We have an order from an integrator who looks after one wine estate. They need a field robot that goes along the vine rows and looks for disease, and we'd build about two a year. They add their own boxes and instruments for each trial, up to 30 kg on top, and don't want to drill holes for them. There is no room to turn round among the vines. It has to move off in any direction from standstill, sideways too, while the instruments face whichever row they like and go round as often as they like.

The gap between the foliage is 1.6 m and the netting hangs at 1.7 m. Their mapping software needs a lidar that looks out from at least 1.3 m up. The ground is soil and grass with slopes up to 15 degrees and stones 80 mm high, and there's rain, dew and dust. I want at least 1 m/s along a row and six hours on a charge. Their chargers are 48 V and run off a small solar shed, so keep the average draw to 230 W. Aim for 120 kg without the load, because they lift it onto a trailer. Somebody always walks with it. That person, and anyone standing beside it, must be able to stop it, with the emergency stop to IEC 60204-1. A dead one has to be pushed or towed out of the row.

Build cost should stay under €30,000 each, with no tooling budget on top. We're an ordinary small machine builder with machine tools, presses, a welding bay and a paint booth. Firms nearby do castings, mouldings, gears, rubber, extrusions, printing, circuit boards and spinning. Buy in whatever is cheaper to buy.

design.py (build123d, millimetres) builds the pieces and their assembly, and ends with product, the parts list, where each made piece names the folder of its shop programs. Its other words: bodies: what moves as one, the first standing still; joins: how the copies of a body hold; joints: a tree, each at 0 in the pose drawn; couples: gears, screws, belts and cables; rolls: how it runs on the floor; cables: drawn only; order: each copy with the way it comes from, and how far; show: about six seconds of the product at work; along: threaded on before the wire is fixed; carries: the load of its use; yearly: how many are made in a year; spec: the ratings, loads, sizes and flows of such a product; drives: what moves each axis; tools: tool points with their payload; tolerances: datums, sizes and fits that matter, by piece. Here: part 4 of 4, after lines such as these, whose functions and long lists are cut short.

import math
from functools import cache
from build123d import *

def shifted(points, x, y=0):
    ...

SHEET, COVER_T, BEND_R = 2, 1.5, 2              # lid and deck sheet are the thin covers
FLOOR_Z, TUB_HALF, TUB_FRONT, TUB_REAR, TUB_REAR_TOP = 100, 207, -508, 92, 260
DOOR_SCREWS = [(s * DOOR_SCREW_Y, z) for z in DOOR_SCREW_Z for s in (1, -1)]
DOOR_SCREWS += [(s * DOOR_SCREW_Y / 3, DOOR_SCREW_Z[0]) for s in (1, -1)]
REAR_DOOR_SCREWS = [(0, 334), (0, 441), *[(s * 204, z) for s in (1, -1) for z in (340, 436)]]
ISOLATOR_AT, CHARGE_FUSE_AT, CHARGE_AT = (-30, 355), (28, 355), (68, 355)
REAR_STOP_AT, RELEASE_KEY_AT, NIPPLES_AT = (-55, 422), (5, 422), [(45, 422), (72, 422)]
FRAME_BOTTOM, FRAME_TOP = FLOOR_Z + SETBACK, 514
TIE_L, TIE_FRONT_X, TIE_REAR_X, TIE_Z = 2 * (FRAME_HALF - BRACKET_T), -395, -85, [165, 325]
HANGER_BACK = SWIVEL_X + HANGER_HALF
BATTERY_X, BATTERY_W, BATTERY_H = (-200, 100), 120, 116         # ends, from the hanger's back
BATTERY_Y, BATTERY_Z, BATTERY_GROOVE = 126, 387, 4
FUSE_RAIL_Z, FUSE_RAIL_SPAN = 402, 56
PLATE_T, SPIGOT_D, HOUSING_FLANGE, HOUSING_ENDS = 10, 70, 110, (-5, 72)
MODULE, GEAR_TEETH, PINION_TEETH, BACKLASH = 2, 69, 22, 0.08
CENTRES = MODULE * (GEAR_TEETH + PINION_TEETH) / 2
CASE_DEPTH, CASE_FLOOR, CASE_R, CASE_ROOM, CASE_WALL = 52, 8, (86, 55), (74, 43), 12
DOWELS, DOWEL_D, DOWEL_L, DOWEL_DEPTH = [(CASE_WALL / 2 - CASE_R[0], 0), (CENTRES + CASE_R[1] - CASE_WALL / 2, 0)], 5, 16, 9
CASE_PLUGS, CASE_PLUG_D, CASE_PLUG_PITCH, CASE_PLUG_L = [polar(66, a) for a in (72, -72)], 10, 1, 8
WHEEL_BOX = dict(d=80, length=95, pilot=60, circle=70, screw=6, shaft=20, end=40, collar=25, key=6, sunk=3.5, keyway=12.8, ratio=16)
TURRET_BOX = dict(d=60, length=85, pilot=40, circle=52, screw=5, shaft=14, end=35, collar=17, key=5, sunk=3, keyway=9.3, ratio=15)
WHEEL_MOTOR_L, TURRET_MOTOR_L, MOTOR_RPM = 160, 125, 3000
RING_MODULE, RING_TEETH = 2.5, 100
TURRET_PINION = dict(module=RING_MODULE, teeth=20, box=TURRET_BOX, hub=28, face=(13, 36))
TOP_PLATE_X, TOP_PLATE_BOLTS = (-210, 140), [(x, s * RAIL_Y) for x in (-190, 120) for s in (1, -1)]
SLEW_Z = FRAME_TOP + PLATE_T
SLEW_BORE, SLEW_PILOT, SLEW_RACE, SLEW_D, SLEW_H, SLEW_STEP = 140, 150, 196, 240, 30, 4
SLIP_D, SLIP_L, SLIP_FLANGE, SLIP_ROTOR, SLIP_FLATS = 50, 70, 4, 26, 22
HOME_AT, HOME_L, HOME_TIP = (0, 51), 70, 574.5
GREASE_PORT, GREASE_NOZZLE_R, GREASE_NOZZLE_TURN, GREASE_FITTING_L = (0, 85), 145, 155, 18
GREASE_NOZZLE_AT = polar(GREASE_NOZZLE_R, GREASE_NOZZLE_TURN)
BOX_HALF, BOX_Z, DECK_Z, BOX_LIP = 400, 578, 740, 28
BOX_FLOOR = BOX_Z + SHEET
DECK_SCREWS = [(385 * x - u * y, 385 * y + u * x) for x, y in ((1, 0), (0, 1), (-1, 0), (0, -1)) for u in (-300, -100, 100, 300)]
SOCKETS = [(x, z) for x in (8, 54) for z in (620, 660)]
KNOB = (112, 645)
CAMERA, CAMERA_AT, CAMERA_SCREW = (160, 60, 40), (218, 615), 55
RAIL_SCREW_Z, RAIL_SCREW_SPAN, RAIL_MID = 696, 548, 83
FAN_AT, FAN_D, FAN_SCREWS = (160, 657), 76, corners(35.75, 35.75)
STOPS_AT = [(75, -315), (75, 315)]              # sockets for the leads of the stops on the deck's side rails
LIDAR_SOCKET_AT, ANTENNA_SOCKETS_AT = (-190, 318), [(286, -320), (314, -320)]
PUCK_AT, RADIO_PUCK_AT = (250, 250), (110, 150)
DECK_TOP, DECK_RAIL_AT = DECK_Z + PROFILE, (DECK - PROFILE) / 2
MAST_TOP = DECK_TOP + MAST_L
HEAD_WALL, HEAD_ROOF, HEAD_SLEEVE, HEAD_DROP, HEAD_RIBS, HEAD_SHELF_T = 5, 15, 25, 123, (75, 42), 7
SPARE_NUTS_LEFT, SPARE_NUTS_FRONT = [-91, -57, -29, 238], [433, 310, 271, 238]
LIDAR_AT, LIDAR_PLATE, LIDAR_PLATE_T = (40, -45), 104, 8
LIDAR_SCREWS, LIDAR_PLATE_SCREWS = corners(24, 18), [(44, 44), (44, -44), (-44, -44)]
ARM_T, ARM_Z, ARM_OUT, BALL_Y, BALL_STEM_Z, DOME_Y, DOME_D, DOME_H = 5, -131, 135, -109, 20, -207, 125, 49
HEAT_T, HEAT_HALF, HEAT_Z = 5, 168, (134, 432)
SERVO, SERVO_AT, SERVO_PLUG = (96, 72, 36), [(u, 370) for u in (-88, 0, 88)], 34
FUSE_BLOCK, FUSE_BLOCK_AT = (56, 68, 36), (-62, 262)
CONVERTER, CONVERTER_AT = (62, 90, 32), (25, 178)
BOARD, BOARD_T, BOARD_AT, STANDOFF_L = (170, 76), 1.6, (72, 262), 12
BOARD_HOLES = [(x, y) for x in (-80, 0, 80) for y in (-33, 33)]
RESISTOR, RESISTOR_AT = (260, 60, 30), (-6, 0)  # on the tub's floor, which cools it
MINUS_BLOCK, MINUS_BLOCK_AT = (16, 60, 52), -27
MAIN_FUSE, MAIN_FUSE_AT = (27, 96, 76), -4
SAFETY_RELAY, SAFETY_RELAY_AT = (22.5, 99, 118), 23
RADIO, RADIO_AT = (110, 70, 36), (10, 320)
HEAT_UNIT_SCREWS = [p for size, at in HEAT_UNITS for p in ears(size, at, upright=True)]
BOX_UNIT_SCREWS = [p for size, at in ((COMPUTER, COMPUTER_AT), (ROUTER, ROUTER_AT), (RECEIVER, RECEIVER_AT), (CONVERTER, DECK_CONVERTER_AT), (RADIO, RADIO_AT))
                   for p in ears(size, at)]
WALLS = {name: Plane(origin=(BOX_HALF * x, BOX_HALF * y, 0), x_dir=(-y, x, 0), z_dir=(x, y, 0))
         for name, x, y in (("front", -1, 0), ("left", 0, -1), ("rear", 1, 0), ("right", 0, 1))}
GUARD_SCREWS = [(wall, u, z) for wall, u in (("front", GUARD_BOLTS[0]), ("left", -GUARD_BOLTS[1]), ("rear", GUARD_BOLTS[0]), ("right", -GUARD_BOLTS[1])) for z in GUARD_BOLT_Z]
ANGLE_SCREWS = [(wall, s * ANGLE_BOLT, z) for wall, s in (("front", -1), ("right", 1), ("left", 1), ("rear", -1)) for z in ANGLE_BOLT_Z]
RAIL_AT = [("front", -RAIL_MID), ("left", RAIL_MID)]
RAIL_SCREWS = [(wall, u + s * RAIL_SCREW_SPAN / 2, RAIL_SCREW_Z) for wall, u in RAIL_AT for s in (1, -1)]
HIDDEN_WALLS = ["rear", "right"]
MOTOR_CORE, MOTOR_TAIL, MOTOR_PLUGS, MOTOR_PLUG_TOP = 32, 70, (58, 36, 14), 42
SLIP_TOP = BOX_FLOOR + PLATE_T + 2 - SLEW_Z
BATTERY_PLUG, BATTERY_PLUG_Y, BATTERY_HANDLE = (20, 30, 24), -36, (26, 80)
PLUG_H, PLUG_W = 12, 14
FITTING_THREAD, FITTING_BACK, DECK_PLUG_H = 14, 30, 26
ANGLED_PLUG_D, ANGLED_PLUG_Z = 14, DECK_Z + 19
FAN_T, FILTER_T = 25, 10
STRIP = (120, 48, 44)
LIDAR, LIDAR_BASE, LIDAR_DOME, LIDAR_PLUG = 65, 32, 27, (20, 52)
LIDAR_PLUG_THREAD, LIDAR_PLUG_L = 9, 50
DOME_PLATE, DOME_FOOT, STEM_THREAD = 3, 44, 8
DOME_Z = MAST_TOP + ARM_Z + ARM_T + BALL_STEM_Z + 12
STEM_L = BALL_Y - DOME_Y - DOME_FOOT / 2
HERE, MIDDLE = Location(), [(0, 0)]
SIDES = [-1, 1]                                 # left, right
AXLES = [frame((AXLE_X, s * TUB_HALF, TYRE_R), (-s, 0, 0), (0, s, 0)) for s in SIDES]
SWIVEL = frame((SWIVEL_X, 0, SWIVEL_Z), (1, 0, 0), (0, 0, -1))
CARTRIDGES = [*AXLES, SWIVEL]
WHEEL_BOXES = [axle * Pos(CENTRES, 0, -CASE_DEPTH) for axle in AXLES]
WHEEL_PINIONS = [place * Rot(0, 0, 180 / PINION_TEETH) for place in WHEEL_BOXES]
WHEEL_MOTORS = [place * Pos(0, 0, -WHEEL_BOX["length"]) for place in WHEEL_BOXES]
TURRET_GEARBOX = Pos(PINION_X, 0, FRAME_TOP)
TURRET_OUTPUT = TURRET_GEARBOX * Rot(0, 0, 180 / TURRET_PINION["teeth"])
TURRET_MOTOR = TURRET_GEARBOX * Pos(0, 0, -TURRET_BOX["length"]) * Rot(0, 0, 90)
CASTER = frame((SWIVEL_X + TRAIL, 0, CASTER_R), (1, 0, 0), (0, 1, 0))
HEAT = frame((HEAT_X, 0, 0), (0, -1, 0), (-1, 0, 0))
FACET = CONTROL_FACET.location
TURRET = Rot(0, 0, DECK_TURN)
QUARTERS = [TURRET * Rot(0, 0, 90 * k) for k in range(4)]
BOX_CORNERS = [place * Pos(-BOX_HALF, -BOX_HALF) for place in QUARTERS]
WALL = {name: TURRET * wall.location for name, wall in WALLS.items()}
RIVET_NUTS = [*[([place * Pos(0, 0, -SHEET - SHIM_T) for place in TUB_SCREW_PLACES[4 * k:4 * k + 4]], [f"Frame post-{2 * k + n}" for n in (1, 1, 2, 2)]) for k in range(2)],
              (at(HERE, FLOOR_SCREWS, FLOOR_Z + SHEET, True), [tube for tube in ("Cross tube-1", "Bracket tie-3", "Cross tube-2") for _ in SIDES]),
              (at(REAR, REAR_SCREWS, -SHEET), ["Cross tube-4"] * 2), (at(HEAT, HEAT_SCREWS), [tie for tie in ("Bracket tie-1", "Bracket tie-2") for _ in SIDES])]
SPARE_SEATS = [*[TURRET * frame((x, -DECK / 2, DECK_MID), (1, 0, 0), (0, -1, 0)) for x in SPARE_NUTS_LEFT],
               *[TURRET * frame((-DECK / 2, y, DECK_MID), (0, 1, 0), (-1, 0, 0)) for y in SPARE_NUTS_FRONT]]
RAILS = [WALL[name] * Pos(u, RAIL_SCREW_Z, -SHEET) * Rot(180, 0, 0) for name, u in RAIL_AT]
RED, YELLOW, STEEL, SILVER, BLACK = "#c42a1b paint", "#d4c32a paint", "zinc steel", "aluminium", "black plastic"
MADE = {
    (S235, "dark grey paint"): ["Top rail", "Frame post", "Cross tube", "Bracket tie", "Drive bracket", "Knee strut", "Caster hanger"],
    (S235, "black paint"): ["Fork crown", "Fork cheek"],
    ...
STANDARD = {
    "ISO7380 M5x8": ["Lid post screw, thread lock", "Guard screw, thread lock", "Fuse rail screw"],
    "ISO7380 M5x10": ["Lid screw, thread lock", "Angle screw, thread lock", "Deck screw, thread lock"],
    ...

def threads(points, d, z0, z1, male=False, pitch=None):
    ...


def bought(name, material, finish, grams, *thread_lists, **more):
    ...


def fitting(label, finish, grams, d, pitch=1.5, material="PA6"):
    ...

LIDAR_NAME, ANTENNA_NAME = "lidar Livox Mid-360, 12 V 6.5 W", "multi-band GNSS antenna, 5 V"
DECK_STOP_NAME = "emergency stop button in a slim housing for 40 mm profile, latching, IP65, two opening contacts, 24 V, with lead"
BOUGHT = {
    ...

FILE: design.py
    "Branch fuse block": bought("fuse block 58 V with minus bar, 3 x 20 A and 1 x 10 A", "PBT-GF30", BLACK, 160),
    "Charging fuse": fitting("fuse 15 A 58 V in a panel holder M20, IP67", BLACK, 25, 20),
    "Converter fuse": bought("fuse 10 A 58 V in its holder", "PBT-GF30", BLACK, 70),
    "Converter 24 V": bought("DC converter 48 V to 24 V 100 W, fused", "aluminium", SILVER, 280),
    "Converter 12 V": bought("DC converter 48 V to 12 V 150 W, fused", "aluminium", SILVER, 280),
    "Shunt regulator": bought("shunt regulator 57 V 10 A, for an outside resistor", "aluminium", SILVER, 150),
    "Brake resistor": bought("aluminium-clad brake resistor 6.8 ohm 500 W, with a thermal switch that opens at 150 C", "aluminium", SILVER, 750),
    "Computer": bought("embedded GPU computer 12 V 40 W", "aluminium", "black paint", 1200),
    "Router": bought("4G and Wi-Fi router with Ethernet switch 12 V 6 W", "aluminium", "dark grey paint", 400),
    "Satellite receiver": bought("RTK GNSS receiver with inertial unit, USB 5 V 2 W", "aluminium", SILVER, 120),
    "Home switch": bought("inductive home switch M12, 24 V, 4 mm", "stainless steel 304", "steel", 35, threads(MIDDLE, 12, 0, -HOME_L, True)),
    "Isolator switch": fitting("battery isolator switch 100 A", "red plastic", 150, 22),
    "Charging socket": fitting("charging socket 58 V 15 A, IP67, with cap", BLACK, 30, 20),
    "Panel socket": fitting("panel socket M20, IP67, with cap", BLACK, 30, 20),
    "Socket cap": bought("dust cap with strap and eye", "TPE", "black rubber", 6),
    "Reset button": fitting("push button 12 mm, IP67, 24 V", BLACK, 12, 12, 1),
    "Emergency stop button": fitting("emergency stop button 22 mm, latching, IP67, three opening contacts, 24 V", "red plastic", 60, 22),
    "Deck stop housing": bought(DECK_STOP_NAME, "PA6", "#d4c32a plastic", 120), "Deck stop button": bought(DECK_STOP_NAME, "PA6", "red plastic", 30),
    "Stop socket": fitting("bulkhead socket M12, 8 poles, IP67, with its angled plug", BLACK, 35, 16),
    "Stereo camera": bought("stereo colour and near-infrared camera, IP66, 12 V 5 W", "aluminium", "black paint", 450, threads([(s * CAMERA_SCREW, 0) for s in SIDES], 4, 0, 8)),
    "Fan": bought("fan 80 x 25, 12 V 2 W", "PBT-GF30", BLACK, 80),
    "Fan filter": bought("louvred filter hood for an 80 mm fan", "ASA", BLACK, 35),
    "Mounting rail": bought("top-hat rail 35 x 7.5, 570 long", "steel", STEEL, 180),
    "Terminal strip": bought("fused terminal strip, 11 poles, 20 A, with rail clip", "PA6", "grey plastic", 140),
    "Router antenna": bought("4G and Wi-Fi puck antenna", "ASA", BLACK, 110, threads(MIDDLE, 16, 0, -12, True, 1.5)),
    "Radio stop antenna": bought("868 MHz puck antenna", "ASA", BLACK, 110, threads(MIDDLE, 16, 0, -12, True, 1.5)),
    "Lidar socket": fitting("bulkhead socket M12, 12 poles, IP67, with its plug", BLACK, 35, 16),
    "Antenna socket": fitting("bulkhead socket TNC, IP67, with its angled plug", BLACK, 25, 12, 1, "brass"),
    "Lidar plug": bought("moulded plug M12, 12 poles, IP67", "TPU", BLACK, 20, threads(MIDDLE, 12, -LIDAR_PLUG_THREAD, 0)),
    "Ball head": bought("ball head with locking knob, M6", "stainless steel 304", "chrome", 160, threads(MIDDLE, 6, 0, 11),
                        [{"male": True, "d": 6, "pitch": 1, "from": [0, -STEM_L, BALL_STEM_Z], "to": [0, -STEM_L - STEM_THREAD, BALL_STEM_Z]}]),
    "Satellite antenna base": bought(ANTENNA_NAME, "aluminium", "white paint", 200,
                                     [{"male": False, "d": 6, "pitch": 1, "from": [0, DOME_FOOT / 2, -12], "to": [0, DOME_FOOT / 2 - STEM_THREAD - 2, -12]}]),
    "Satellite antenna dome": bought(ANTENNA_NAME, "ASA", BLACK, 120),

    "Lidar base": bought(LIDAR_NAME, "aluminium", "grey paint", 215, threads(LIDAR_SCREWS, 3, 0, 6),
                         [{"male": True, "d": 12, "pitch": 1, "from": [-LIDAR_PLUG[1], 0, LIDAR_PLUG[0]], "to": [-LIDAR_PLUG[1] + LIDAR_PLUG_THREAD + 2, 0, LIDAR_PLUG[0]]}]),
    "Lidar window": bought(LIDAR_NAME, "PC", BLACK, 50),
    "Gamepad": bought("wireless gamepad", "ABS", "white plastic", 280),
}


def every(name, count):
    return [f"{name}-{k + 1}" for k in range(count)]


def one(name, k=0):
    return f"{name}-{k + 1}"


def set_of(name, count, k):
    """The copies of the k-th set, where each set has count of them."""
    return every(name, count * (k + 1))[count * k:]


def way(place, x=0, y=0, z=1):
    return [round(v, 6) for v in (place * Pos(x, y, z)).position - place.position]


def point(place, x=0, y=0, z=0):
    return [round(v, 3) for v in (place * Pos(x, y, z)).position]


def spindle(k):
    """What turns with the shaft of a cartridge."""
    return [one("Axle shaft", k), one("Hub", k), *set_of("Axle key", 2, k), one("Bearing spacer", k), one("Gear spacer", k), *set_of("Bearing inner ring", 2, k), *set_of("Shaft cap", 2, k),
            *set_of("Shaft end screw, thread lock", 2, k), *set_of("Wheel bolt, thread lock", 6, k)]


ON_TURRET = {"Slewing bearing gear ring": 1, "Slip ring rotor": 1, "Turret ring": 1, "V-ring seal": 1, "Turret plate": 1, "Turret screw": 8, "Home flag screw, thread lock": 1, "Upper box": 1, "Box lip": 4,
             "Wall clinch nut": 20, "Lip clinch nut": len(DECK_SCREWS), "Floor clinch nut": len(BOX_UNIT_SCREWS), "Corner guard": 2, "Guard foot": 2, "Guard gusset": 2, "Guard washer": 8,
             "Guard screw, thread lock": 8, "Corner angle": 2, "Deck gusset": 1,
             "Corner shelf": 1, "Angle screw, thread lock": 12, "Mounting rail": 2, "Terminal strip": 2, "Mounting rail screw": 4, "Mounting rail nut": 4, "Panel socket": 4, "Socket nut": 4,
             "Reset button": 1, "Reset button nut": 1, "Stereo camera": 1, "Camera screw, thread lock": 2, "Stop socket": 2, "Deck stop housing": 2, "Deck stop button": 2, "Deck stop screw, thread lock": 4, "Fan": 2, "Fan filter": 2, "Fan screw": 8, "Fan nut": 8,
             "Computer": 1, "Router": 1, "Satellite receiver": 1, "Converter 12 V": 1, "Radio stop receiver": 1, "Box unit screw": len(BOX_UNIT_SCREWS), "Deck post": 4, "Post foot screw": 4, "Deck gasket": 1,
             "Gasket spacer": len(DECK_SCREWS), "Deck sheet": 1, "Deck screw, thread lock": len(DECK_SCREWS), "Lidar socket": 1, "Antenna socket": 2, "Antenna socket nut": 2,
             "Router antenna": 1, "Radio stop antenna": 1, "Gland nut": 5, "Socket cap": 1, "Side rail": 2, "End rail": 2, "Cross rail": 1, "Half rail": 2, "Rail screw": 8,
             "Post head screw": 4, "Mast": 1, "Mast foot screw": 1, "Mast brace": 4, "Slot nut": 14, "Brace screw, thread lock": 8, "Mast head": 1, "Mast head sleeve": 1, "Mast head screw": 1, "Antenna arm": 1,
             "Arm sleeve": 2, "Arm screw": 2, "Ball head": 1, "Ball head screw, thread lock": 1, "Satellite antenna base": 1, "Satellite antenna dome": 1, "Lidar plate": 1, "Lidar plate screw": 3,
             "Lidar plate nut": 3, "Lidar base": 1, "Lidar window": 1, "Lidar screw": 4, "Lidar plug": 1, "Gamepad": 1,
             "Spare slot nut": len(SPARE_SEATS), "Cable tie": 1, "Mast head insert": 1, "Mast head set screw": 1}
HANDS = ["left", "right"]
GASKETS = ["Deck gasket-1"] * len(DECK_SCREWS) + ["Door gasket-1"] * len(DOOR_SCREWS) + ["Rear door gasket-1"] * len(REAR_DOOR_SCREWS)      # that hold the spacers
RAIL_UNITS = ["Safety relay-1", "Main fuse-1", "Minus terminal-1"]
UP, DOWN, FRONT, BACK, LEFT, RIGHT = [0, 0, 1], [0, 0, -1], [-1, 0, 0], [1, 0, 0], [0, -1, 0], [0, 1, 0]

BODIES = {"chassis": ["Tub-1"], "turret": [copy for name, count in ON_TURRET.items() for copy in every(name, count)],
          "turret pinion": [one(f"Turret {part}") for part in ("gearbox output", "pinion", "pinion key", "pinion washer", "pinion screw, thread lock")],
          "turret rotor": ["Turret motor rotor-1", "Turret gearbox input-1", "Motor key-3"],
          "caster fork": [*spindle(2), "Bearing spacer-4", "Fork crown-1", *every("Fork cheek", 2), "Caster axle-1", *every("Caster spacer", 2), *every("Caster axle screw, thread lock", 2)],
          "caster wheel": ["Caster rim-1", "Caster tyre-1"]}
JOINTS = [{"name": "turret", "type": "hinge", "on": "chassis", "moves": "turret", "at": [0, 0, SLEW_Z + SLEW_H / 2], "axis": UP},
          {"name": "turret pinion", "type": "hinge", "on": "chassis", "moves": "turret pinion", "at": point(TURRET_GEARBOX), "axis": UP},
          {"name": "turret rotor", "type": "hinge", "on": "chassis", "moves": "turret rotor", "at": point(TURRET_MOTOR), "axis": UP},
          {"name": "caster swivel", "type": "hinge", "on": "chassis", "moves": "caster fork", "at": point(SWIVEL, z=32), "axis": UP},
          {"name": "caster wheel", "type": "hinge", "on": "caster fork", "moves": "caster wheel", "at": point(CASTER), "axis": RIGHT}]
COUPLES = [{"follows": "turret pinion", "drive": "turret", "ratio": -RING_TEETH / TURRET_PINION["teeth"], "between": ["Turret pinion-1", "Slewing bearing gear ring-1"]},
           {"follows": "turret rotor", "drive": "turret pinion", "ratio": TURRET_BOX["ratio"], "between": ["Turret gearbox input-1", "Turret gearbox output-1"], "unit": True}]
WHEEL_RATIO, TURRET_RATIO, EFFICIENCY = WHEEL_BOX["ratio"] * GEAR_TEETH / PINION_TEETH, TURRET_BOX["ratio"] * RING_TEETH / TURRET_PINION["teeth"], 0.9
DRIVES = [{"joint": "turret", "by": ["Turret motor-1", "Turret motor rotor-1"], "rated": round(0.64 * TURRET_RATIO * EFFICIENCY), "peak": 120, "speed": 6 * MOTOR_RPM / TURRET_RATIO, "brake": True}]
for k, hand in enumerate(HANDS):
    wheel, pinion, rotor = f"{hand} wheel", f"{hand} pinion", f"{hand} rotor"
    BODIES[wheel] = [*spindle(k), *set_of("Axle key", 2, 3 + k), *[one(name, k) for name in ("Axle gear", "Rim", "Tyre")]]
    BODIES[pinion] = [one(name, k) for name in ("Wheel gearbox output", "Drive pinion", "Drive pinion key", "Drive pinion washer", "Drive pinion screw, thread lock")]
    BODIES[rotor] = [one("Wheel motor rotor", k), one("Wheel gearbox input", k), one("Motor key", k)]
    JOINTS += [{"name": name, "type": "hinge", "on": "chassis", "moves": name, "at": where, "axis": RIGHT}
               for name, where in ((wheel, point(AXLES[k], z=32)), (pinion, point(WHEEL_BOXES[k])), (rotor, point(WHEEL_MOTORS[k])))]
    COUPLES += [{"follows": pinion, "drive": wheel, "ratio": -GEAR_TEETH / PINION_TEETH, "between": [one("Drive pinion", k), one("Axle gear", k)]},
                {"follows": rotor, "drive": pinion, "ratio": WHEEL_BOX["ratio"], "between": [one("Wheel gearbox input", k), one("Wheel gearbox output", k)], "unit": True}]
    DRIVES.append({"joint": wheel, "by": [one("Wheel motor", k), one("Wheel motor rotor", k)], "rated": round(1.6 * WHEEL_RATIO * EFFICIENCY), "peak": 150,
                   "speed": round(6 * MOTOR_RPM / WHEEL_RATIO), "brake": True})

# Frame and fork are MIG welded; shell, box lips and guards are TIG stitch welded.
# Weld beads, and the sealant under the shell washers and in the seams and open corners of shell, lid and upper box, are not drawn
# Drive plates and gear cases are bedded on liquid gasket, which is not drawn
# Buttons, switches and sockets come with their panel seals, which are not drawn
# Foam seals are drawn at their free size, into what they press on
JOINS = [["Tub-1", "Rear floor-1", "weld"], ["Caster hanger-1", "Cross tube-5", "weld"], ["Caster hanger-1", "Cross tube-6", "weld"],
         ["Door gasket-1", "Door-1", "glue"], ["Label-1", "Door-1", "glue"], ["Deck gasket-1", "Deck sheet-1", "glue"], ["V-ring seal-1", "Turret ring-1", "press"],
         ["Front lid seal-1", "Lid-1", "glue"], ["Rear lid seal-1", "Lid-1", "glue"], ["Swivel apron-1", "Rear floor-1", "glue"], ["Rear door gasket-1", "Rear door-1", "glue"],
         *[[one("Gasket spacer", k), gasket, "press"] for k, gasket in enumerate(GASKETS)], ["Door frame-1", "Tub-1", "weld"],
         *[[nut, "Door frame-1", "press"] for nut in every("Door clinch nut", len(DOOR_SCREWS))], *[[nut, "Rear floor-1", "press"] for nut in every("Rear door clinch nut", len(REAR_DOOR_SCREWS))],
         *[[unit, "Fuse rail-1", "clamp"] for unit in RAIL_UNITS], ["Cable tie-1", "Mast-1", "tie"],
         *[[one("Spare slot nut", k), rail, "clamp"] for k, rail in enumerate(["Side rail-1"] * len(SPARE_NUTS_LEFT) + ["End rail-1"] * len(SPARE_NUTS_FRONT))],
         ["Mast head insert-1", "Mast head-1", "press"], *[[sleeve, "Mast head-1", "press"] for sleeve in every("Arm sleeve", 2)],
         *[[one("Rail rivet nut", k), one("Top rail", int(y > 0)), "crimp"] for k, (x, y) in enumerate(TOP_PLATE_BOLTS)],
         ["Gamepad-1", "Deck sheet-1", "rests"], ["Socket cap-1", "Panel socket-3", "press"], ["Mast head sleeve-1", "Mast head-1", "press"],
         *[[one("Rivet nut", k), tube, "crimp"] for k, tube in enumerate(tube for places, tubes in RIVET_NUTS for tube in tubes)],
         *[[nut, "Upper box-1", "press"] for name in ("Wall clinch nut", "Floor clinch nut") for nut in every(name, ON_TURRET[name])],
         *[[nut, one("Box lip", k), "press"] for k in range(4) for nut in set_of("Lip clinch nut", 4, k)],
         *[[lip, "Upper box-1", "weld"] for lip in every("Box lip", 4)], *[[cheek, "Fork crown-1", "weld"] for cheek in every("Fork cheek", 2)],
         *[[standoff, "Heat plate-1", "press"] for standoff in every("Standoff", len(BOARD_HOLES))]]
for k, (panel, liner) in enumerate((f"{hand} side panel-1", f"{hand} arch liner-1") for hand in ("Left", "Right")):
    (front, rear), rail, bracket = set_of("Frame post", 2, k), one("Top rail", k), one("Drive bracket", k)
    JOINS += [[a, b, "weld"] for a, b in [(front, rail), (rear, rail), (bracket, front), (bracket, rear), ("Cross tube-1", front), ("Cross tube-2", rear),
                                          (one("Knee strut", k), rear), (one("Knee strut", k), rail),
                                          *[(tube, rail) for tube in every("Cross tube", 6)[2:]], *[(tie, bracket) for tie in every("Bracket tie", 4)],
                                          (liner, "Tub-1"), (panel, liner), (one("Toe plate", k), "Tub-1"), (one("Toe plate", k), panel), (panel, "Rear floor-1"), (panel, "Door frame-1"),
                                          (one("Battery tray", k), "Rear floor-1"), (one("Guard foot", k), one("Corner guard", k)), (one("Guard gusset", k), one("Corner guard", k))]]
    JOINS += [*[[nut, panel, "press"] for nut in set_of("Lid clinch nut", 2, k)], *[[dowel, one("Gear case", k), "press"] for dowel in set_of("Dowel", 2, k)],
              [one("Deck stop button", k), one("Deck stop housing", k), "press"],
              [one("Terminal strip", k), one("Mounting rail", k), "clamp"], [one("Lid tape", k), panel, "glue"]]
for k in range(3):
    JOINS += [*[[ring, one("Axle shaft", k), "press"] for ring in set_of("Bearing inner ring", 2, k)],
              [one("Lip seal", k), one("Axle housing", k), "press"], [one("Circlip", k), one("Axle housing", k), "snap"]]


# ---------------------------------------------------------------- order of assembly
def step(copies, origin=None, travel=60):
    """Puts one copy, or several side by side."""
    return {"put": [copies] if isinstance(copies, str) else copies, **({"from": origin, "travel": travel} if origin else {})}


def group(name, *group_steps):
    return {"group": name, "steps": list(group_steps)}


def frame_side(k):
    front, rear = set_of("Frame post", 2, k)
    return group(f"{HANDS[k]} frame side", step(one("Drive bracket", k)), step(front, FRONT), step(rear, BACK), step(one("Top rail", k), UP), step(one("Knee strut", k), [1, 0, -1]))


def rivet_nut_steps():
    nuts = iter(every("Rivet nut", sum(len(places) for places, tubes in RIVET_NUTS)))
    return [step([next(nuts) for _ in places], way(places[0]), 20) for places, tubes in RIVET_NUTS]


def cartridge(k):
    out, inward = way(CARTRIDGES[k]), way(CARTRIDGES[k], z=-1)
    near, far = zip(set_of("Bearing outer ring", 2, k), set_of("Bearing inner ring", 2, k))
    return group(f"cartridge {k + 1}", step(one("Axle housing", k)), step(list(far), inward, 90), step(one("Bearing spacer", k), inward, 90), step(list(near), inward),
                 step(one("Circlip", k), inward), step(one("Axle shaft", k), out, 120), step(one("Lip seal", k), out))


def hub_steps(k):
    out = way(CARTRIDGES[k])
    return [step(set_of("Axle key", 2, k), out, 40), step(one("Hub", k), out), step(one("Shaft cap", 2 * k + 1), out), step(one("Shaft end screw, thread lock", 2 * k + 1), out)]


def gearmotor(name, kind, pinion, place, k, count):
    out, back = way(place), way(place, z=-1)
    return group(name, step([one(f"{kind} motor{part}", k) for part in ("", " rotor")]), step(one("Motor key", count), way((*WHEEL_MOTORS, TURRET_MOTOR)[count], 1, 0, 0), 50),
                 step([one(f"{kind} gearbox{part}", k) for part in ("", " output", " input")], out), step(set_of("Motor screw", 4, count), back, 180), step(one(f"{pinion} pinion key", k), way(place, 1, 0, 0), 50))


def pinion_steps(pinion, out, k=0):
    return [step(one(f"{pinion} pinion{part}", k), out) for part in ("", " washer", " screw, thread lock")]


def drive_module(k):
    out, inward, hand = way(AXLES[k]), way(AXLES[k], z=-1), HANDS[k]
    return [gearmotor(f"{hand} gearmotor", "Wheel", "Drive", WHEEL_PINIONS[k], k, k),
            group(f"{hand} gear case", step(one("Gear case", k)), step(set_of("Dowel", 2, k), out), step(f"@{hand} gearmotor", inward), step(set_of("Wheel gearbox screw", 4, k), out, 80),
                  *pinion_steps("Drive", out, k)),
            group(f"{hand} drive module", step(one("Drive plate", k)), step(f"@cartridge {k + 1}", out), step(set_of("Housing screw", 6, k), out, 110), step(one("Gear spacer", k), inward),
                  step(set_of("Axle key", 2, 3 + k), inward, 40), step(one("Axle gear", k), inward), step(one("Shaft cap", 2 * k), inward), step(one("Shaft end screw, thread lock", 2 * k), inward),
                  step(f"@{hand} gear case", inward), step(set_of("Case screw", 6, k) + set_of("Case plug", 2, k), out), *hub_steps(k))]


def by_wall(name, spots, sign):
    """One step for each wall of the upper box."""
    return [step([one(name, k) for k, spot in enumerate(spots) if spot[0] == wall], way(WALL[wall], z=sign), 30) for wall in WALLS if any(spot[0] == wall for spot in spots)]


def outward(wall, sign=1):
    return way(WALL[wall], z=sign)


def spacers_in(gasket):
    return [one("Gasket spacer", k) for k, name in enumerate(GASKETS) if name == gasket]


def deck_way(x, y):
    return way(TURRET, x, y, 0)


# The robot is built on trestles, and gets its drive wheels last.
ORDER = [
    frame_side(0), frame_side(1),
    group("frame", step("@left frame side"), step(every("Cross tube", 6), RIGHT), step(every("Bracket tie", 4), RIGHT), step("Caster hanger-1", DOWN), step("@right frame side", RIGHT),
          *rivet_nut_steps(), step(every("Rail rivet nut", 4), UP, 20)),
    group("door frame", step("Door frame-1"), step(every("Door clinch nut", len(DOOR_SCREWS)), BACK, 20)),
    group("rear floor", step("Rear floor-1"), step(every("Rear door clinch nut", len(REAR_DOOR_SCREWS)), FRONT, 20), step(every("Battery tray", 2), UP)),
    group("shell", step("Tub-1"), step("@door frame", FRONT), step("@rear floor", BACK, 120), step("Left arch liner-1", LEFT, 200), step("Right arch liner-1", RIGHT, 200), step(every("Toe plate", 2), FRONT, 90),
          step("Left side panel-1", LEFT, 200), step("Right side panel-1", RIGHT, 200), step(set_of("Lid clinch nut", 2, 0), RIGHT, 20), step(set_of("Lid clinch nut", 2, 1), LEFT, 20),
          step("Lid tape-1", LEFT), step("Lid tape-2", RIGHT), step("Brake resistor-1", UP, 400), step(every("Resistor screw", 2), DOWN), step(every("Resistor nut, thread lock", 2), UP),
          step(["Isolator switch-1", "Charging socket-1", "Charging fuse-1", "Emergency stop button-1", "Release key switch-1", *every("Grease nipple", 2)], way(FACET)),
          step([*every("Switch nut", 3), *every("Socket nut", 6)[4:], *every("Grease nipple nut", 2)], way(FACET, z=-1), 40)),
    gearmotor("turret gearmotor", "Turret", "Turret", TURRET_OUTPUT, 0, 2),
    group("turret drive", step("Top plate-1"), step("@turret gearmotor", DOWN), step(every("Turret gearbox screw", 4), UP), *pinion_steps("Turret", UP), step("Grease nozzle-1", UP),
          step(["Slewing bearing inner ring-1", "Slewing bearing gear ring-1"], UP), step(every("Slewing screw", 8), DOWN), step(["Slip ring stator-1", "Slip ring rotor-1"], UP, 120),
          step(every("Slip ring screw", 3), UP), step("Home switch-1", DOWN, 90), step(["Home switch nut-1", "Grease fitting-1"], DOWN), step(every("Lid post", 4), UP, 30)),
    group("frame with turret drive", step("@frame"), step("@turret drive", UP, 240), step(every("Top plate bolt, thread lock", 4), UP),
          step("Fuse rail-1", BACK), step(every("Fuse rail screw", 2), BACK), *[step(unit, LEFT, 90) for unit in RAIL_UNITS]),
    *[cartridge(k) for k in range(3)], *drive_module(0), *drive_module(1),
    group("heat plate", step("Heat plate-1"), step(every("Standoff", len(BOARD_HOLES)), BACK),
          step([*every("Servo drive", 3), "Contactor-1", "Branch fuse block-1", "Converter fuse-1", "Converter 24 V-1", "Shunt regulator-1", "Release battery-1"], FRONT),
          step(every("Heat plate unit screw", len(HEAT_UNIT_SCREWS)), FRONT, 80), step("Stop board-1", FRONT, 80), step(every("Board screw", len(BOARD_HOLES)), FRONT, 80)),
    group("lid", step("Lid-1"), step(["Front lid seal-1", "Rear lid seal-1"], DOWN, 30)),
    group("door", step("Door-1"), step("Door gasket-1", BACK), step(spacers_in("Door gasket-1"), BACK), step("Label-1", FRONT)),
    group("rear door", step("Rear door-1"), step("Rear door gasket-1", FRONT), step(spacers_in("Rear door gasket-1"), FRONT)),
    group("caster wheel", step(["Caster rim-1", "Caster tyre-1"]), step("Caster axle-1", LEFT, 160), step("Caster spacer-1", LEFT), step("Caster spacer-2", RIGHT)),
    *[group(f"guard {k + 1}", step(one("Corner guard", k)), step(one("Guard foot", k), DOWN), step(one("Guard gusset", k), way(BOX_CORNERS[2 * k], -1, -1, 0))) for k in range(2)],
    *[group(f"terminal rail {k + 1}", step(one("Mounting rail", k)), step(one("Terminal strip", k), way(RAILS[k], 1, 0, 0), 360)) for k in range(2)],
    *[group(f"lip {k + 1}", step(one("Box lip", k)), step(set_of("Lip clinch nut", 4, k), DOWN, 20)) for k in range(4)],
    group("fork", step("Fork crown-1"), step(every("Fork cheek", 2), DOWN)),
    group("upper box", step("Upper box-1"), *by_wall("Wall clinch nut", GUARD_SCREWS + ANGLE_SCREWS, -1), step(every("Floor clinch nut", len(BOX_UNIT_SCREWS)), DOWN), *[step(f"@lip {k + 1}", UP) for k in range(4)],
          step("@guard 1", deck_way(-1, -1)), step("@guard 2", deck_way(1, 1)), *by_wall("Guard washer", GUARD_SCREWS, 1), *by_wall("Guard screw, thread lock", GUARD_SCREWS, 1),
          step("Corner angle-1", deck_way(-1, 1)), step("Corner angle-2", deck_way(1, -1)), step("Deck gusset-1", outward("right")), step("Corner shelf-1", outward("rear")),
          *by_wall("Angle screw, thread lock", ANGLE_SCREWS, 1), *[step(f"@terminal rail {k + 1}", outward(wall, -1)) for k, (wall, u) in enumerate(RAIL_AT)],
          *by_wall("Mounting rail screw", RAIL_SCREWS, 1), *by_wall("Mounting rail nut", RAIL_SCREWS, -1),
          step([*every("Panel socket", 4), "Reset button-1", "Stereo camera-1"], outward("left")),
          step([*every("Socket nut", 4), "Reset button nut-1", *every("Camera screw, thread lock", 2)], outward("left", -1)),
          *[s for k, wall in enumerate(HIDDEN_WALLS) for s in (step(one("Fan filter", k), outward(wall)), step(one("Fan", k), outward(wall, -1), 40), step(set_of("Fan screw", 4, k), outward(wall)),
                                                               step(set_of("Fan nut", 4, k), outward(wall, -1), 30))],
          step(["Computer-1", "Router-1", "Satellite receiver-1", "Converter 12 V-1", "Radio stop receiver-1"], UP, 180), step(every("Box unit screw", len(BOX_UNIT_SCREWS)), UP, 180)),
    group("turret plate", step("Turret plate-1"), step(every("Deck post", 4), UP), step([*every("Post foot screw", 4), "Home flag screw, thread lock-1"], DOWN)),
    group("deck sheet", step("Deck sheet-1"), step("Deck gasket-1", DOWN), step(spacers_in("Deck gasket-1"), DOWN),
          step([*every("Stop socket", 2), "Lidar socket-1", *every("Antenna socket", 2), "Router antenna-1", "Radio stop antenna-1"], UP),
          step([*every("Gland nut", 5), *every("Antenna socket nut", 2)], DOWN)),
    group("left rail", step("Side rail-1"), *[step(nut, deck_way(1, 0), 650) for nut in (*every("Spare slot nut", 3), "Slot nut-11", "Slot nut-12", "Spare slot nut-4")]),
    group("right rail", step("Side rail-2"), *[step(nut, deck_way(-1, 0), 650) for nut in ("Slot nut-13", "Slot nut-14")]),
    group("front rail", step("End rail-1"), *[step(nut, deck_way(0, 1), 250) for nut in every("Spare slot nut", len(SPARE_SEATS))[len(SPARE_NUTS_LEFT):][::-1]]),
    group("deck frame", step("Cross rail-1"), step("Slot nut-3", deck_way(0, 1), 330), step("Slot nut-7", deck_way(0, -1), 330), step("Mast-1", UP), step("Mast foot screw-1", DOWN),
          step("Half rail-1", deck_way(-1, 0)), step("Half rail-2", deck_way(1, 0)), step("Slot nut-1", deck_way(1, 0), 330), step("Slot nut-5", deck_way(-1, 0), 330),
          step([one("Slot nut", k) for k in (1, 3, 5, 7)], UP, 480), step("Slot nut-10", UP, 130), step("Slot nut-9", UP, 130),
          *[s for k, place in enumerate(QUARTERS) for s in (step(one("Mast brace", k), way(place, 1, 0, 1)), step(one("Brace screw, thread lock", 2 * k), UP), step(one("Brace screw, thread lock", 2 * k + 1), way(place, 1, 0, 0)))],
          *[s for k, side in enumerate(SIDES) for s in (step(("@front rail", "End rail-2")[k], deck_way(side, 0)), step(one("Rail screw", k), deck_way(side, 0)))],
          *[s for k, side in enumerate(SIDES) for s in (step(("@left rail", "@right rail")[k], deck_way(0, side)), step(every("Rail screw", 5 + 3 * k)[-3:], deck_way(0, side)),
                                                    step([one("Deck stop housing", k), one("Deck stop button", k)], deck_way(0, side)), step(set_of("Deck stop screw, thread lock", 2, k), deck_way(0, side)))]),
    group("mast head", step("Mast head-1"), step("Mast head sleeve-1", UP), step(every("Arm sleeve", 2), deck_way(0, 1), 20), step("Mast head insert-1", deck_way(-1, 0), 20)),
    group("lidar", step("Lidar plate-1"), step(["Lidar base-1", "Lidar window-1"], UP), step(every("Lidar screw", 4), DOWN)),
    group("antenna", step("Ball head-1"), step(["Satellite antenna base-1", "Satellite antenna dome-1"], deck_way(0, -1))),

    step("@shell"), step("@frame with turret drive", UP, 480),
    step(every("Side shim", 2), UP, 420), step(set_of("Shell washer", 4, 0), LEFT), step(set_of("Shell washer", 4, 1), RIGHT),
    step(every("Shell washer", 14)[8:], DOWN), step(set_of("Shell washer", 2, 7), BACK),
    step(set_of("Tub screw, thread lock", 4, 0), LEFT), step(set_of("Tub screw, thread lock", 4, 1), RIGHT), step(every("Floor screw, thread lock", 6), DOWN), step(every("Rear screw, thread lock", 2), BACK),
    *[s for k, hand in enumerate(HANDS) for s in (step(f"@{hand} drive module", way(AXLES[k]), 490), step(set_of("Module screw", 6, k), way(AXLES[k]), 200))],
    step("@cartridge 3", DOWN, 150), step(set_of("Housing screw", 6, 2), DOWN, 110), step("Swivel apron-1", DOWN),
    step("Gear spacer-3", UP), step("Bearing spacer-4", UP), step("Shaft cap-5", UP), step("Shaft end screw, thread lock-5", UP), *hub_steps(2),
    step("@fork", DOWN), step(set_of("Wheel bolt, thread lock", 6, 2), DOWN), step("@caster wheel", DOWN, 200), step("Caster axle screw, thread lock-1", LEFT), step("Caster axle screw, thread lock-2", RIGHT),
    step("@heat plate", FRONT, 140), step(every("Heat plate screw", 4), FRONT, 100), step(every("Battery", 2), BACK, 360), step(every("Battery screw, thread lock", 4), BACK, 150),
    step("@lid", UP, 150), step(every("Lid post screw, thread lock", 4), UP), step(every("Lid spacer", 4), DOWN, 20),
    step(set_of("Lid screw, thread lock", 2, 0), LEFT), step(set_of("Lid screw, thread lock", 2, 1), RIGHT),
    step("@door", FRONT), step(every("Door screw, thread lock", len(DOOR_SCREWS)), FRONT), step("@rear door", BACK), step(every("Rear door screw", len(REAR_DOOR_SCREWS)), BACK),
    step("Turret ring-1", UP), step("V-ring seal-1", UP), step("@upper box", UP), step("@turret plate", UP, 180), step(every("Turret screw", 8), UP, 200),
    step("@deck sheet", UP), step(every("Deck screw, thread lock", len(DECK_SCREWS)), UP), step("@deck frame", UP), step(every("Post head screw", 4), UP),
    step("@mast head", UP, 140), step("Mast head screw-1", UP), step("Mast head set screw-1", deck_way(-1, 0)), step("Antenna arm-1", deck_way(0, -1), 80), step(every("Arm screw", 2), deck_way(0, -1), 130),
    step("@lidar", UP), step(every("Lidar plate screw", 3), UP), step(every("Lidar plate nut", 3), DOWN, 30), step("@antenna", deck_way(0, -1), 80), step("Ball head screw, thread lock-1", DOWN),
    *[s for k in range(2) for s in (step([one("Rim", k), one("Tyre", k)], way(AXLES[k]), 170), step(set_of("Wheel bolt, thread lock", 6, k), way(AXLES[k]), 100))],
    step("Lidar plug-1", deck_way(-1, 0)), {"put": ["Cable tie-1"], "in_place": "tied"}, step("Socket cap-1", outward("left")), step("Gamepad-1", UP),
]

# ---------------------------------------------------------------- cables
def cable_through(d, finish, body, place, stations):
    return {"d": d, "finish": finish, "through": [[body, point(place, *p), way(place, *heading.normalized())] for p, heading in stations]}


def laid(d, finish, *turns, body="chassis", place=HERE):
    """A cable laid in straight runs from corner to corner, and bent at 3.5 diameters."""
    turns = [Vector(*p) for p in turns]
    runs = [(b - a).normalized() for a, b in zip(turns, turns[1:])]
    stations = [(turns[0], runs[0])]
    for corner, before, after in zip(turns[1:], runs, runs[1:]):
        setback = d * max(1, 3.5 * math.tan(math.radians(before.get_angle(after)) / 2))
        stations += [(corner - before * setback, before), (corner + after * setback, after)]
    return cable_through(d, finish, body, place, stations + [(turns[-1], runs[-1])])


def laid_in_box(d, finish, *turns):
    return laid(d, finish, *turns, body="turret", place=TURRET)


def hanging(d, *points):
    """A cable that hangs in a free curve from the mast."""
    points = [Vector(*p) for p in points]
    runs = [(b - a).normalized() for a, b in zip(points, points[1:])]
    return cable_through(d, "black rubber", "turret", TURRET, zip(points, [a + b for a, b in zip(runs[:1] + runs, runs + runs[-1:])]))


PLUS, MINUS, POWER, SIGNAL, CONTROL = "red plastic", "black rubber", "orange plastic", "green plastic", "grey plastic"
GREASE = "white plastic"
BOARD_PLUGS = {"J7": (-58, 22), "J4": (-34, 22), "J8": (-10, 22), "J5": (14, 22), "J9": (38, 22), "J6": (62, 22), "J3": (-64, -22), "J1": (-40, -22), "J2": (9, -22), "J10": (48, -22)}
PLATE_FACE = HEAT * Pos(0, 0, HEAT_T)
PLUG_OUT, PLUG_TOP, OVER_PLATE, UNDER_PLATE, SIDE_LANE = SERVO[2] + PLUG_H / 2, SERVO_AT[0][1] + SERVO_PLUG + PLUG_W / 2, 450, 120, 468
LOW_PLUG, HIGH_PLUG = (SERVO_AT[0][1] + s * SERVO_PLUG for s in SIDES)
LIDAR_CABLE = (LIDAR_AT[0] - LIDAR_PLUG[1] - LIDAR_PLUG_L, LIDAR_AT[1], MAST_TOP + HEAD_ROOF + LIDAR_PLATE_T + LIDAR_PLUG[0])
ROTOR_TOP, STATOR_END, UNDER_DECK = SLEW_Z + SLIP_TOP, SLEW_Z - SLIP_L, DECK_Z - FITTING_BACK
STRIP_AT, FITTING_END = BOX_HALF - SHEET - STRIP[2], BOX_HALF - FITTING_BACK
BATTERY_LEAD_X, BATTERY_LEAD_Z = HANGER_BACK + BATTERY_X[1] + BATTERY_PLUG[0] / 2, BATTERY_Z - BATTERY_PLUG[2] / 2


def front(*spots):
    """Places on the heat plate: across it, height above the ground, and out from its face."""
    return [point(PLATE_FACE, *spot) for spot in spots]


def from_board(plug, out):
    """The foot of a plug on the stop board, and the place in front of it where its cable turns."""
    spot = shifted([BOARD_PLUGS[plug]], *BOARD_AT)[0]
    return front((*spot, STANDOFF_L + BOARD_T - HEAT_T), (*spot, out))


def from_facet(spot, aside, inward, height=None):
    """The back of a fitting on the rear facet, the place behind it where its cable turns, and the height that it rises to."""
    u, z = spot[0] + aside, spot[1]
    return [point(FACET, u, z, -FITTING_BACK), point(FACET, u, z, -inward), *([point(FACET, u, height, -inward)] if height else [])]


def from_rail(size, x, y, height):
    """The upper or lower terminal of a unit on the fuse rail, and the place where its lead turns."""
    return [(x, y, FUSE_RAIL_Z + math.copysign(size[1] / 2, height - FUSE_RAIL_Z)), (x, y, height)]


def motor_cables(place, length, drive_u, brake_plug):
    """Power and encoder from the drive, and the brake from the stop board, over the heat plate to a motor."""
    cables, brake = [], from_board(brake_plug, 60)
    starts = [front((drive_u + 16, PLUG_TOP, PLUG_OUT), (drive_u + 16, OVER_PLATE + 8, PLUG_OUT)), [*brake, (*brake[1][:2], OVER_PLATE)],
              front((drive_u - 16, PLUG_TOP, PLUG_OUT), (drive_u - 16, OVER_PLATE - 8, PLUG_OUT))]
    for k, (d, finish) in enumerate(((7, POWER), (4, CONTROL), (5, SIGNAL))):
        socket, near = (point(place, 0, MOTOR_PLUG_TOP + out, MOTOR_PLUGS[k] - length) for out in (0, 45 + 12 * k))
        y, z = starts[k][-1][1:]
        cables.append(laid(d, finish, *starts[k], (TIE_FRONT_X, y, z), (*near[:2], z), *([near] if near[0] != socket[0] else []), socket))
    return cables


# Supply rails
#   48 V, 60 A    two batteries of 15 cells (54.8 V full) side by side, each with a plug and 6 mm2 leads; then main fuse, isolator and contactor, 10 mm2
#   charging      socket, charging fuse 15 A, and the isolator's outlet: with the isolator off the socket is dead; 1.5 mm2
#   48 V drives   contactor to the branch fuse block: 20 A and 2 x 2.5 mm2 to each servo drive, 10 A and 2 x 1.5 mm2 to the shunt regulator and its resistor
#   48 V, 10 A    from ahead of the contactor through the converter fuse to the 24 V converter and the slip ring; 1.5 mm2
#   24 V, 4 A     converter to J1 of the stop board, fused at 3.15 A: safety relay and contactor (0.15 A each), the drives' logic (0.2 A each, so that encoders,
#                 bus and home switch stay on through a stop), three brakes (0.3 A each), and the release battery's charger (0.1 A)
#   12 V, 12 A    slip ring, front terminal strip, converter, left terminal strip, and from its fuses to computer, router, lidar, radio stop and both fans (the right one blows in)
# Loads and inputs
#   left, turret, right motor   servo drives 1, 2, 3: orange power cable and green encoder cable; grey brake cables from J4, J5, J6, each switched by its own drive through J7, J8, J9
#   home switch                 supplied and read by servo drive 2
#   stop loop                   two channels from the safety relay through rear stop button, release key, slip ring, both deck buttons and radio stop; the reset button must be pressed and let go
#   hold-to-run button          on the radio stop's transmitter: RUN passes the receiver's separate output, so letting go takes it from the drives; its two cores share the cable
#                               from safety relay to slip ring, whose 12 thin lines serve the stop loop (4), CAN bus (3), reset (2) and this button (2); one is spare
#   resistor's thermal switch   in the first channel of the stop loop, by a silicone cable of 2 x 0.5 mm2: a hot resistor stops the robot and opens the contactor
#   drives' CAN bus             through the slip ring to the computer; camera, receiver and the four panel sockets are on its ports, the lidar is on the router's Ethernet
# Stopping (category 1 of IEC 60204-1)
#   When the loop opens, the relay's instant contact takes RUN from the drives, which slow the robot at 1.5 m/s2 (0.85 s). After 1 s its delayed contacts open both channels
#   of safe torque off, the contactor and the brakes' supply. The contactor's mirror contact must close before the next reset.
#   RUN also passes the ready contacts of all three drives: one that trips drops its own brake at once, and the other two slow down.
#   To push or tow a dead robot, the key opens the loop and lifts the wheel brakes from the release battery, for an hour; the rear stop button drops them again.
# All but the batteries' leads, the main leads and those to the charging socket and the 24 V converter are cables of two or more cores, and carry their own return.
# Lugs, inside cable ties and the fork of the lidar's cable at the router are not drawn
CABLES = [
    *[laid(5, PLUS, (BATTERY_LEAD_X, s * 84, BATTERY_LEAD_Z), (BATTERY_LEAD_X, s * 84, 338), (BATTERY_LEAD_X, s * 45, 336), *from_rail(MAIN_FUSE, 430, MAIN_FUSE_AT + s * 6, 333)[::-1]) for s in SIDES],
    *[laid(5, MINUS, (BATTERY_LEAD_X, s * 98, BATTERY_LEAD_Z), (BATTERY_LEAD_X, s * 98, 324), (BATTERY_LEAD_X, s * 38, 324), *from_rail(MINUS_BLOCK, 404 + s * 7, MINUS_BLOCK_AT + s * 4, 324)[::-1]) for s in SIDES],
    laid(6, PLUS, *from_rail(MAIN_FUSE, 428, MAIN_FUSE_AT, 475), *from_facet(ISOLATOR_AT, -5, 62, 475)[::-1]),
    laid(6, PLUS, *from_facet(ISOLATOR_AT, 5, 76, SIDE_LANE), (340, 150, SIDE_LANE), *front((-150, SIDE_LANE, 43), (-150, 290, 43))),
    laid(6, MINUS, *from_rail(MINUS_BLOCK, 398, MINUS_BLOCK_AT, 462), (398, 110, 462), (340, 136, SIDE_LANE), *front((-136, SIDE_LANE, 20), (-136, 312, 20), (-86, 312, 20), (-86, 290, 20))),
    laid(4, PLUS, *from_facet((ISOLATOR_AT[0], ISOLATOR_AT[1] - 6), 4, 46), *from_facet(CHARGE_FUSE_AT, -4, 46)[::-1]),
    laid(4, PLUS, *from_facet(CHARGE_FUSE_AT, 4, 46), *from_facet(CHARGE_AT, -4, 46)[::-1]),
    laid(4, MINUS, *from_rail(MINUS_BLOCK, 412, MINUS_BLOCK_AT, 457), (412, 150, 455), (360, 215, 450), *from_facet(CHARGE_AT, 4, 70)[::-1]),
    laid(6, PLUS, *front((-107, 250, 58), (-84, 250, 58), (-84, 250, 36))),
    *[laid(7, POWER, *front((u, 272, FUSE_BLOCK[2]), (u, 272, 76), (at[0] - 14, LOW_PLUG, 76), (at[0] - 14, LOW_PLUG, SERVO[2] + PLUG_H))) for u, at in zip((-80, -62, -44), SERVO_AT)],
    laid(6, POWER, *front((-52, 234, 17), (-52, 204, 17))),
    laid(6, POWER, *front((-80, 152, 12), (-80, UNDER_PLATE, 12)), (-200, 80, UNDER_PLATE), (-125, 80, 143), (-60, 80, 160), (RESISTOR_AT[0], 80, 160), (RESISTOR_AT[0], 80, FLOOR_Z + SHEET + RESISTOR[2])),
    laid(4, PLUS, *front((-130, 234, 20), (-130, 206, 20))),
    laid(4, PLUS, *front((-122, 150, 24), (-122, 124, 24), (0, 124, 24), (0, 147, 24))),
    laid(4, MINUS, *front((-34, 234, 28), (-10, 209, 28))),
    laid(6, POWER, *front((45, 147, 12), (45, UNDER_PLATE, 12)), (-200, -45, UNDER_PLATE), (-125, -45, 143), (-64, -45, 146), (-50, -30, 290), (-10, -8, 380), (-10, -8, STATOR_END)),

    laid(4, CONTROL, *from_board("J1", 52), *front((32, 200, 52), (32, 200, CONVERTER[2]))),
    laid(4, CONTROL, *from_board("J3", 46), *front((-60, 218, 46), (-118, 214, 46), (-118, 234, 46))),
    laid(4, CONTROL, *from_board("J10", 45), *front((120, 209, 45))),
    *[laid(5, CONTROL, *from_board(plug, PLUG_OUT), *front((at[0] + 22, 307, PLUG_OUT), (at[0] + 22, LOW_PLUG - PLUG_W / 2, PLUG_OUT))) for plug, at in zip(("J7", "J8", "J9"), SERVO_AT)],
    laid(7, CONTROL, *from_board("J2", 74), *front((158, 262, 74), (158, SIDE_LANE, 74)), (380, -158, SIDE_LANE), (455, -60, 478), *from_rail(SAFETY_RELAY, 455, SAFETY_RELAY_AT, 478)[::-1]),
    laid(5, CONTROL, *from_rail(SAFETY_RELAY, 472, SAFETY_RELAY_AT, 472), *from_facet(REAR_STOP_AT, -4, 50, 470)[::-1]),
    laid(5, CONTROL, *from_facet(REAR_STOP_AT, 4, 50), *from_facet(RELEASE_KEY_AT, 0, 50)[::-1]),
    laid(6, CONTROL, *from_rail(SAFETY_RELAY, 400, SAFETY_RELAY_AT, 327), (350, 46, 326), (150, 46, 335), (8, 8, 400), (8, 8, STATOR_END)),
    laid(4, CONTROL, *from_rail(SAFETY_RELAY, 414, SAFETY_RELAY_AT, 318), (350, 55, 318), (150, 55, 326), (RESISTOR_AT[0], 55, 300), (RESISTOR_AT[0], 55, FLOOR_Z + SHEET + RESISTOR[2])),
    *motor_cables(WHEEL_MOTORS[0], WHEEL_MOTOR_L, SERVO_AT[0][0], "J4"), *motor_cables(TURRET_MOTOR, TURRET_MOTOR_L, SERVO_AT[1][0], "J5"),
    *motor_cables(WHEEL_MOTORS[1], WHEEL_MOTOR_L, SERVO_AT[2][0], "J6"),
    laid(4, CONTROL, (*HOME_AT, HOME_TIP - HOME_L), (*HOME_AT, 484), (-60, 40, 484), (-200, 42, 484), *front((-26, SIDE_LANE, -20), (-26, SIDE_LANE, PLUG_OUT), (-26, PLUG_TOP, PLUG_OUT))),
    *[laid(4, SIGNAL, *front((s * 30, HIGH_PLUG, PLUG_OUT), (s * 58, HIGH_PLUG, PLUG_OUT))) for s in SIDES],
    laid(4, SIGNAL, *front((118, HIGH_PLUG, PLUG_OUT), (144, HIGH_PLUG, PLUG_OUT), (144, 441, PLUG_OUT)), (-340, -144, 441), (-90, -100, 434), (2, -12, 420), (2, -12, STATOR_END)),
    laid(4, GREASE, *from_facet(NIPPLES_AT[0], 0, 70), (140, 240, 456), (110, 100, 458), (*GREASE_PORT, 462), (*GREASE_PORT, FRAME_TOP - GREASE_FITTING_L)),
    laid(4, GREASE, *from_facet(NIPPLES_AT[1], 0, 70), (128, 256, 452), (100, 114, 452), (*GREASE_NOZZLE_AT, 474), (*GREASE_NOZZLE_AT, FRAME_TOP - GREASE_FITTING_L)),

    laid_in_box(6, POWER, (-4, 5, ROTOR_TOP), (-4, 5, 640), (-120, 83, 670), (-310, 83, RAIL_SCREW_Z), (-STRIP_AT, 83, RAIL_SCREW_Z)),
    laid_in_box(5, POWER, (-STRIP_AT, 123, RAIL_SCREW_Z), (-320, 123, RAIL_SCREW_Z), (-230, 149, RAIL_SCREW_Z), (-230, 149, 612)),
    laid_in_box(5, PLUS, (-200, 149, 612), (-200, 149, 710), (53, -100, 710), (53, -300, RAIL_SCREW_Z), (53, -STRIP_AT, RAIL_SCREW_Z)),
    laid_in_box(5, PLUS, (123, -STRIP_AT, RAIL_SCREW_Z), (123, -250, RAIL_SCREW_Z), (123, -250, 615), (145, -250, 615)),
    laid_in_box(4, PLUS, (103, -STRIP_AT, RAIL_SCREW_Z), (103, 190, RAIL_SCREW_Z), (103, 190, 602), (167.5, 190, 602)),
    laid_in_box(3, PLUS, (133, -STRIP_AT, 704), (133, -310, 704), (320, 90, 712), (330, *FAN_AT), (BOX_HALF - SHEET - FAN_T, *FAN_AT)),
    laid_in_box(3, PLUS, (93, -STRIP_AT, 688), (93, -320, 688), (93, -200, 672), (93, 264, FAN_AT[1]), (-FAN_AT[0], 264, FAN_AT[1]), (-FAN_AT[0], BOX_HALF - SHEET - FAN_T, FAN_AT[1])),
    laid_in_box(3, PLUS, (113, -STRIP_AT, 688), (113, 340, 688), (113, 340, 598), (RADIO_AT[0] + RADIO[0] / 2, 340, 598)),
    laid_in_box(6, MINUS, (CAMERA_AT[0], 14 - BOX_HALF, CAMERA_AT[1]), (CAMERA_AT[0], -275, CAMERA_AT[1])),
    laid_in_box(5, SIGNAL, (270, -155, 605), (270, 167.5, 605)),
    laid_in_box(4, MINUS, (145, -172, 602), (60, -172, 602), (-100, -172, 600), (-150, -215, 597), (-180, -215, 597)),

    laid_in_box(4, SIGNAL, (6, -3, ROTOR_TOP), (6, -3, 625), (100, -195, 625), (145, -195, 625)),
    laid_in_box(5, CONTROL, (4, 5, ROTOR_TOP), (4, 5, 680), *[(STOPS_AT[0][0] - 4, STOPS_AT[0][1], z) for z in (680, UNDER_DECK)]),
    laid_in_box(5, CONTROL, *[(x + 4, y, z) for (x, y), heights in zip(STOPS_AT, ((UNDER_DECK, 686), (686, UNDER_DECK))) for z in heights]),
    laid_in_box(5, CONTROL, *[(STOPS_AT[1][0] - 4, STOPS_AT[1][1], z) for z in (UNDER_DECK, 680)], (50, 315, 645), (50, 315, BOX_FLOOR + RADIO[2])),
    *[laid_in_box(5, MINUS, *[(STOPS_AT[0][0], s * y, z) for y, z in ((323, ANGLED_PLUG_Z), (415, ANGLED_PLUG_Z), (470, 718), (519, 718), (519, DECK_Z))]) for s in SIDES],
    laid_in_box(3, CONTROL, (0, 9, ROTOR_TOP), (0, 9, 606), (-34, 150, 606), (-34, 285, 606)),
    laid_in_box(3, CONTROL, (-4, -5, ROTOR_TOP), (-4, -5, 650), (80, -150, 656), (KNOB[0], -340, 654), (KNOB[0], -355, KNOB[1]), (KNOB[0], -FITTING_END, KNOB[1])),
    *[laid_in_box(4, SIGNAL, (x, -FITTING_END, z), (x, y, z), (170 + x, y, min(z, 632)), (170 + x, -275, min(z, 632))) for (x, z), y in zip(SOCKETS, (-300, -312, -324, -336))],
    laid_in_box(4, MINUS, (*PUCK_AT, 624), (*PUCK_AT, DECK_Z - 12)),
    laid_in_box(4, MINUS, (*RADIO_PUCK_AT, DECK_Z - 12), (*RADIO_PUCK_AT, 710), (30, 298, 706), (30, 298, BOX_FLOOR + RADIO[2])),
    laid_in_box(7, MINUS, (*LIDAR_SOCKET_AT, UNDER_DECK), (*LIDAR_SOCKET_AT, 625), (-100, 255, 625), (60, 255, 610), (125, 240, 605), (167.5, 240, 605)),
    *[laid_in_box(3.5, MINUS, (*at, UNDER_DECK), (*at, 685 - sag), (150, -140, 664 - sag), (-120, -150, 664 - sag), (x, -215, 640), (x, -215, 606))
      for at, x, sag in zip(ANTENNA_SOCKETS_AT, (-225, -205), (0, 6))],
    hanging(7, LIDAR_CABLE, (-70, -45, LIDAR_CABLE[2]), (-95, -22, 1425), (-98, 12, 1350), (-100, 24, 1234), (-106, 36, 1047), (-124, 58, 927), (-175, 113, 828), (-235, 175, 803),
            (-285, 221, 825), (-287, 255, 868), (-243, 291, 888), (-198, 315, 850), (*LIDAR_SOCKET_AT, 800), (*LIDAR_SOCKET_AT, DECK_Z + DECK_PLUG_H)),
    *[hanging(3.5, (x, DOME_Y, DOME_Z - 25), (x, DOME_Y + 2, DOME_Z - 36), (x, -178, 1263 - sag), (x, -140, 1258 - sag), (x, -88, 1268), (x + 4, -50, 1274), (x + 8, -30, 1274), (x + 9, -23, 1263),
              (x + 9, -23, 1240), (x + 8, -30 - sag, 1148), (x, -80 - sag, 1013), (x, -174 - 2 * sag, 896), (x, -300 - sag, 824), (x - 10, -395, 792), (-80, -437 - sag, 787), (-300, -440 - sag, 787),
              (-410, -450, 800 + sag), (-465, -490, 795 + sag), (-455, -520, 762), (-380, -515, 730 - 3 * sag), (-250, -470, 728 - 2 * sag), (-50, -440, 733), (100, -435, 722 - sag),
              (220, -432, 728), (270, -428, 746), (at[0], -400, ANGLED_PLUG_Z), (at[0], -360, ANGLED_PLUG_Z), (at[0], at[1] - ANGLED_PLUG_D / 2, ANGLED_PLUG_Z))
      for (x, sag), at in zip(((-1.8, 0), (1.8, 4)), ANTENNA_SOCKETS_AT)],
]

PIECES = {name: {"folder": name.lower().replace(" ", "_"), "material": material, "finish": finish} for (material, finish), names in MADE.items() for name in names}
PIECES["Top plate"]["threads"] = threads([HOME_AT], 12, PLATE_T, 0)
PIECES["Drive plate"]["threads"] = threads(CASE_PLUGS, CASE_PLUG_D, PLATE_T, 0, pitch=CASE_PLUG_PITCH)
TOLERANCES = {
    "Drive plate": {"general": "ISO 2768-mK", "datums": [[0, CASE_R[0] - CASE_WALL, 0], [SPIGOT_D / 2, 0, PLATE_T / 2]],
                    "features": [{"at": [*p, PLATE_T / 2], "size": "H7", "position": 0.03} for p in DOWELS]},
    "Gear case": {"general": "ISO 2768-mK", "datums": [[CASE_WALL, CASE_R[0] - CASE_WALL + 2, 0], [CENTRES + WHEEL_BOX["pilot"] / 2, 0, CASE_FLOOR / 2 - CASE_DEPTH]],
                  "features": [{"at": [*p, -DOWEL_DEPTH / 2], "size": "H7", "position": 0.03} for p in DOWELS]},
}

product = {
    "name": "Agro MOBY omnidirectional vineyard scouting field robot",
    "yearly": 2,
    "pieces": {**PIECES, **{name: {"bought": size, **({"finish": STEEL} if size.startswith(("ISO7380", "ISO4762", "ISO10642")) else {})} for size, names in STANDARD.items() for name in names}, **BOUGHT},
    "bodies": BODIES, "joins": JOINS, "joints": JOINTS, "couples": COUPLES, "drives": DRIVES, "cables": CABLES, "order": ORDER, "tolerances": TOLERANCES,
    "rolls": {"along": FRONT, "wheels": [["left wheel", "Tyre-1"], ["right wheel", "Tyre-2"], ["caster wheel", "Caster tyre-1"]]},
    "tools": [{"on": "Cross rail-1", "at": point(TURRET, 0, 60, DECK_TOP), "payload_kg": 30}],
    "carries": [{"on": [*every("Side rail", 2), *every("End rail", 2), "Cross rail-1"], "newtons": 300}],
    "show": [{"move": {"roll": 700}, "seconds": 1.5}, {"move": {"turret": 180, "roll": 1100}, "seconds": 1.5}, {"move": {"caster swivel": 180}, "seconds": 0.7},
             {"move": {"turret": 360, "roll": 0}, "seconds": 2.3}],
    "spec": {"grams": 120000, "volts": 48, "watts": 230, "run_hours": 6, "use": "vehicle, outdoor"},
}
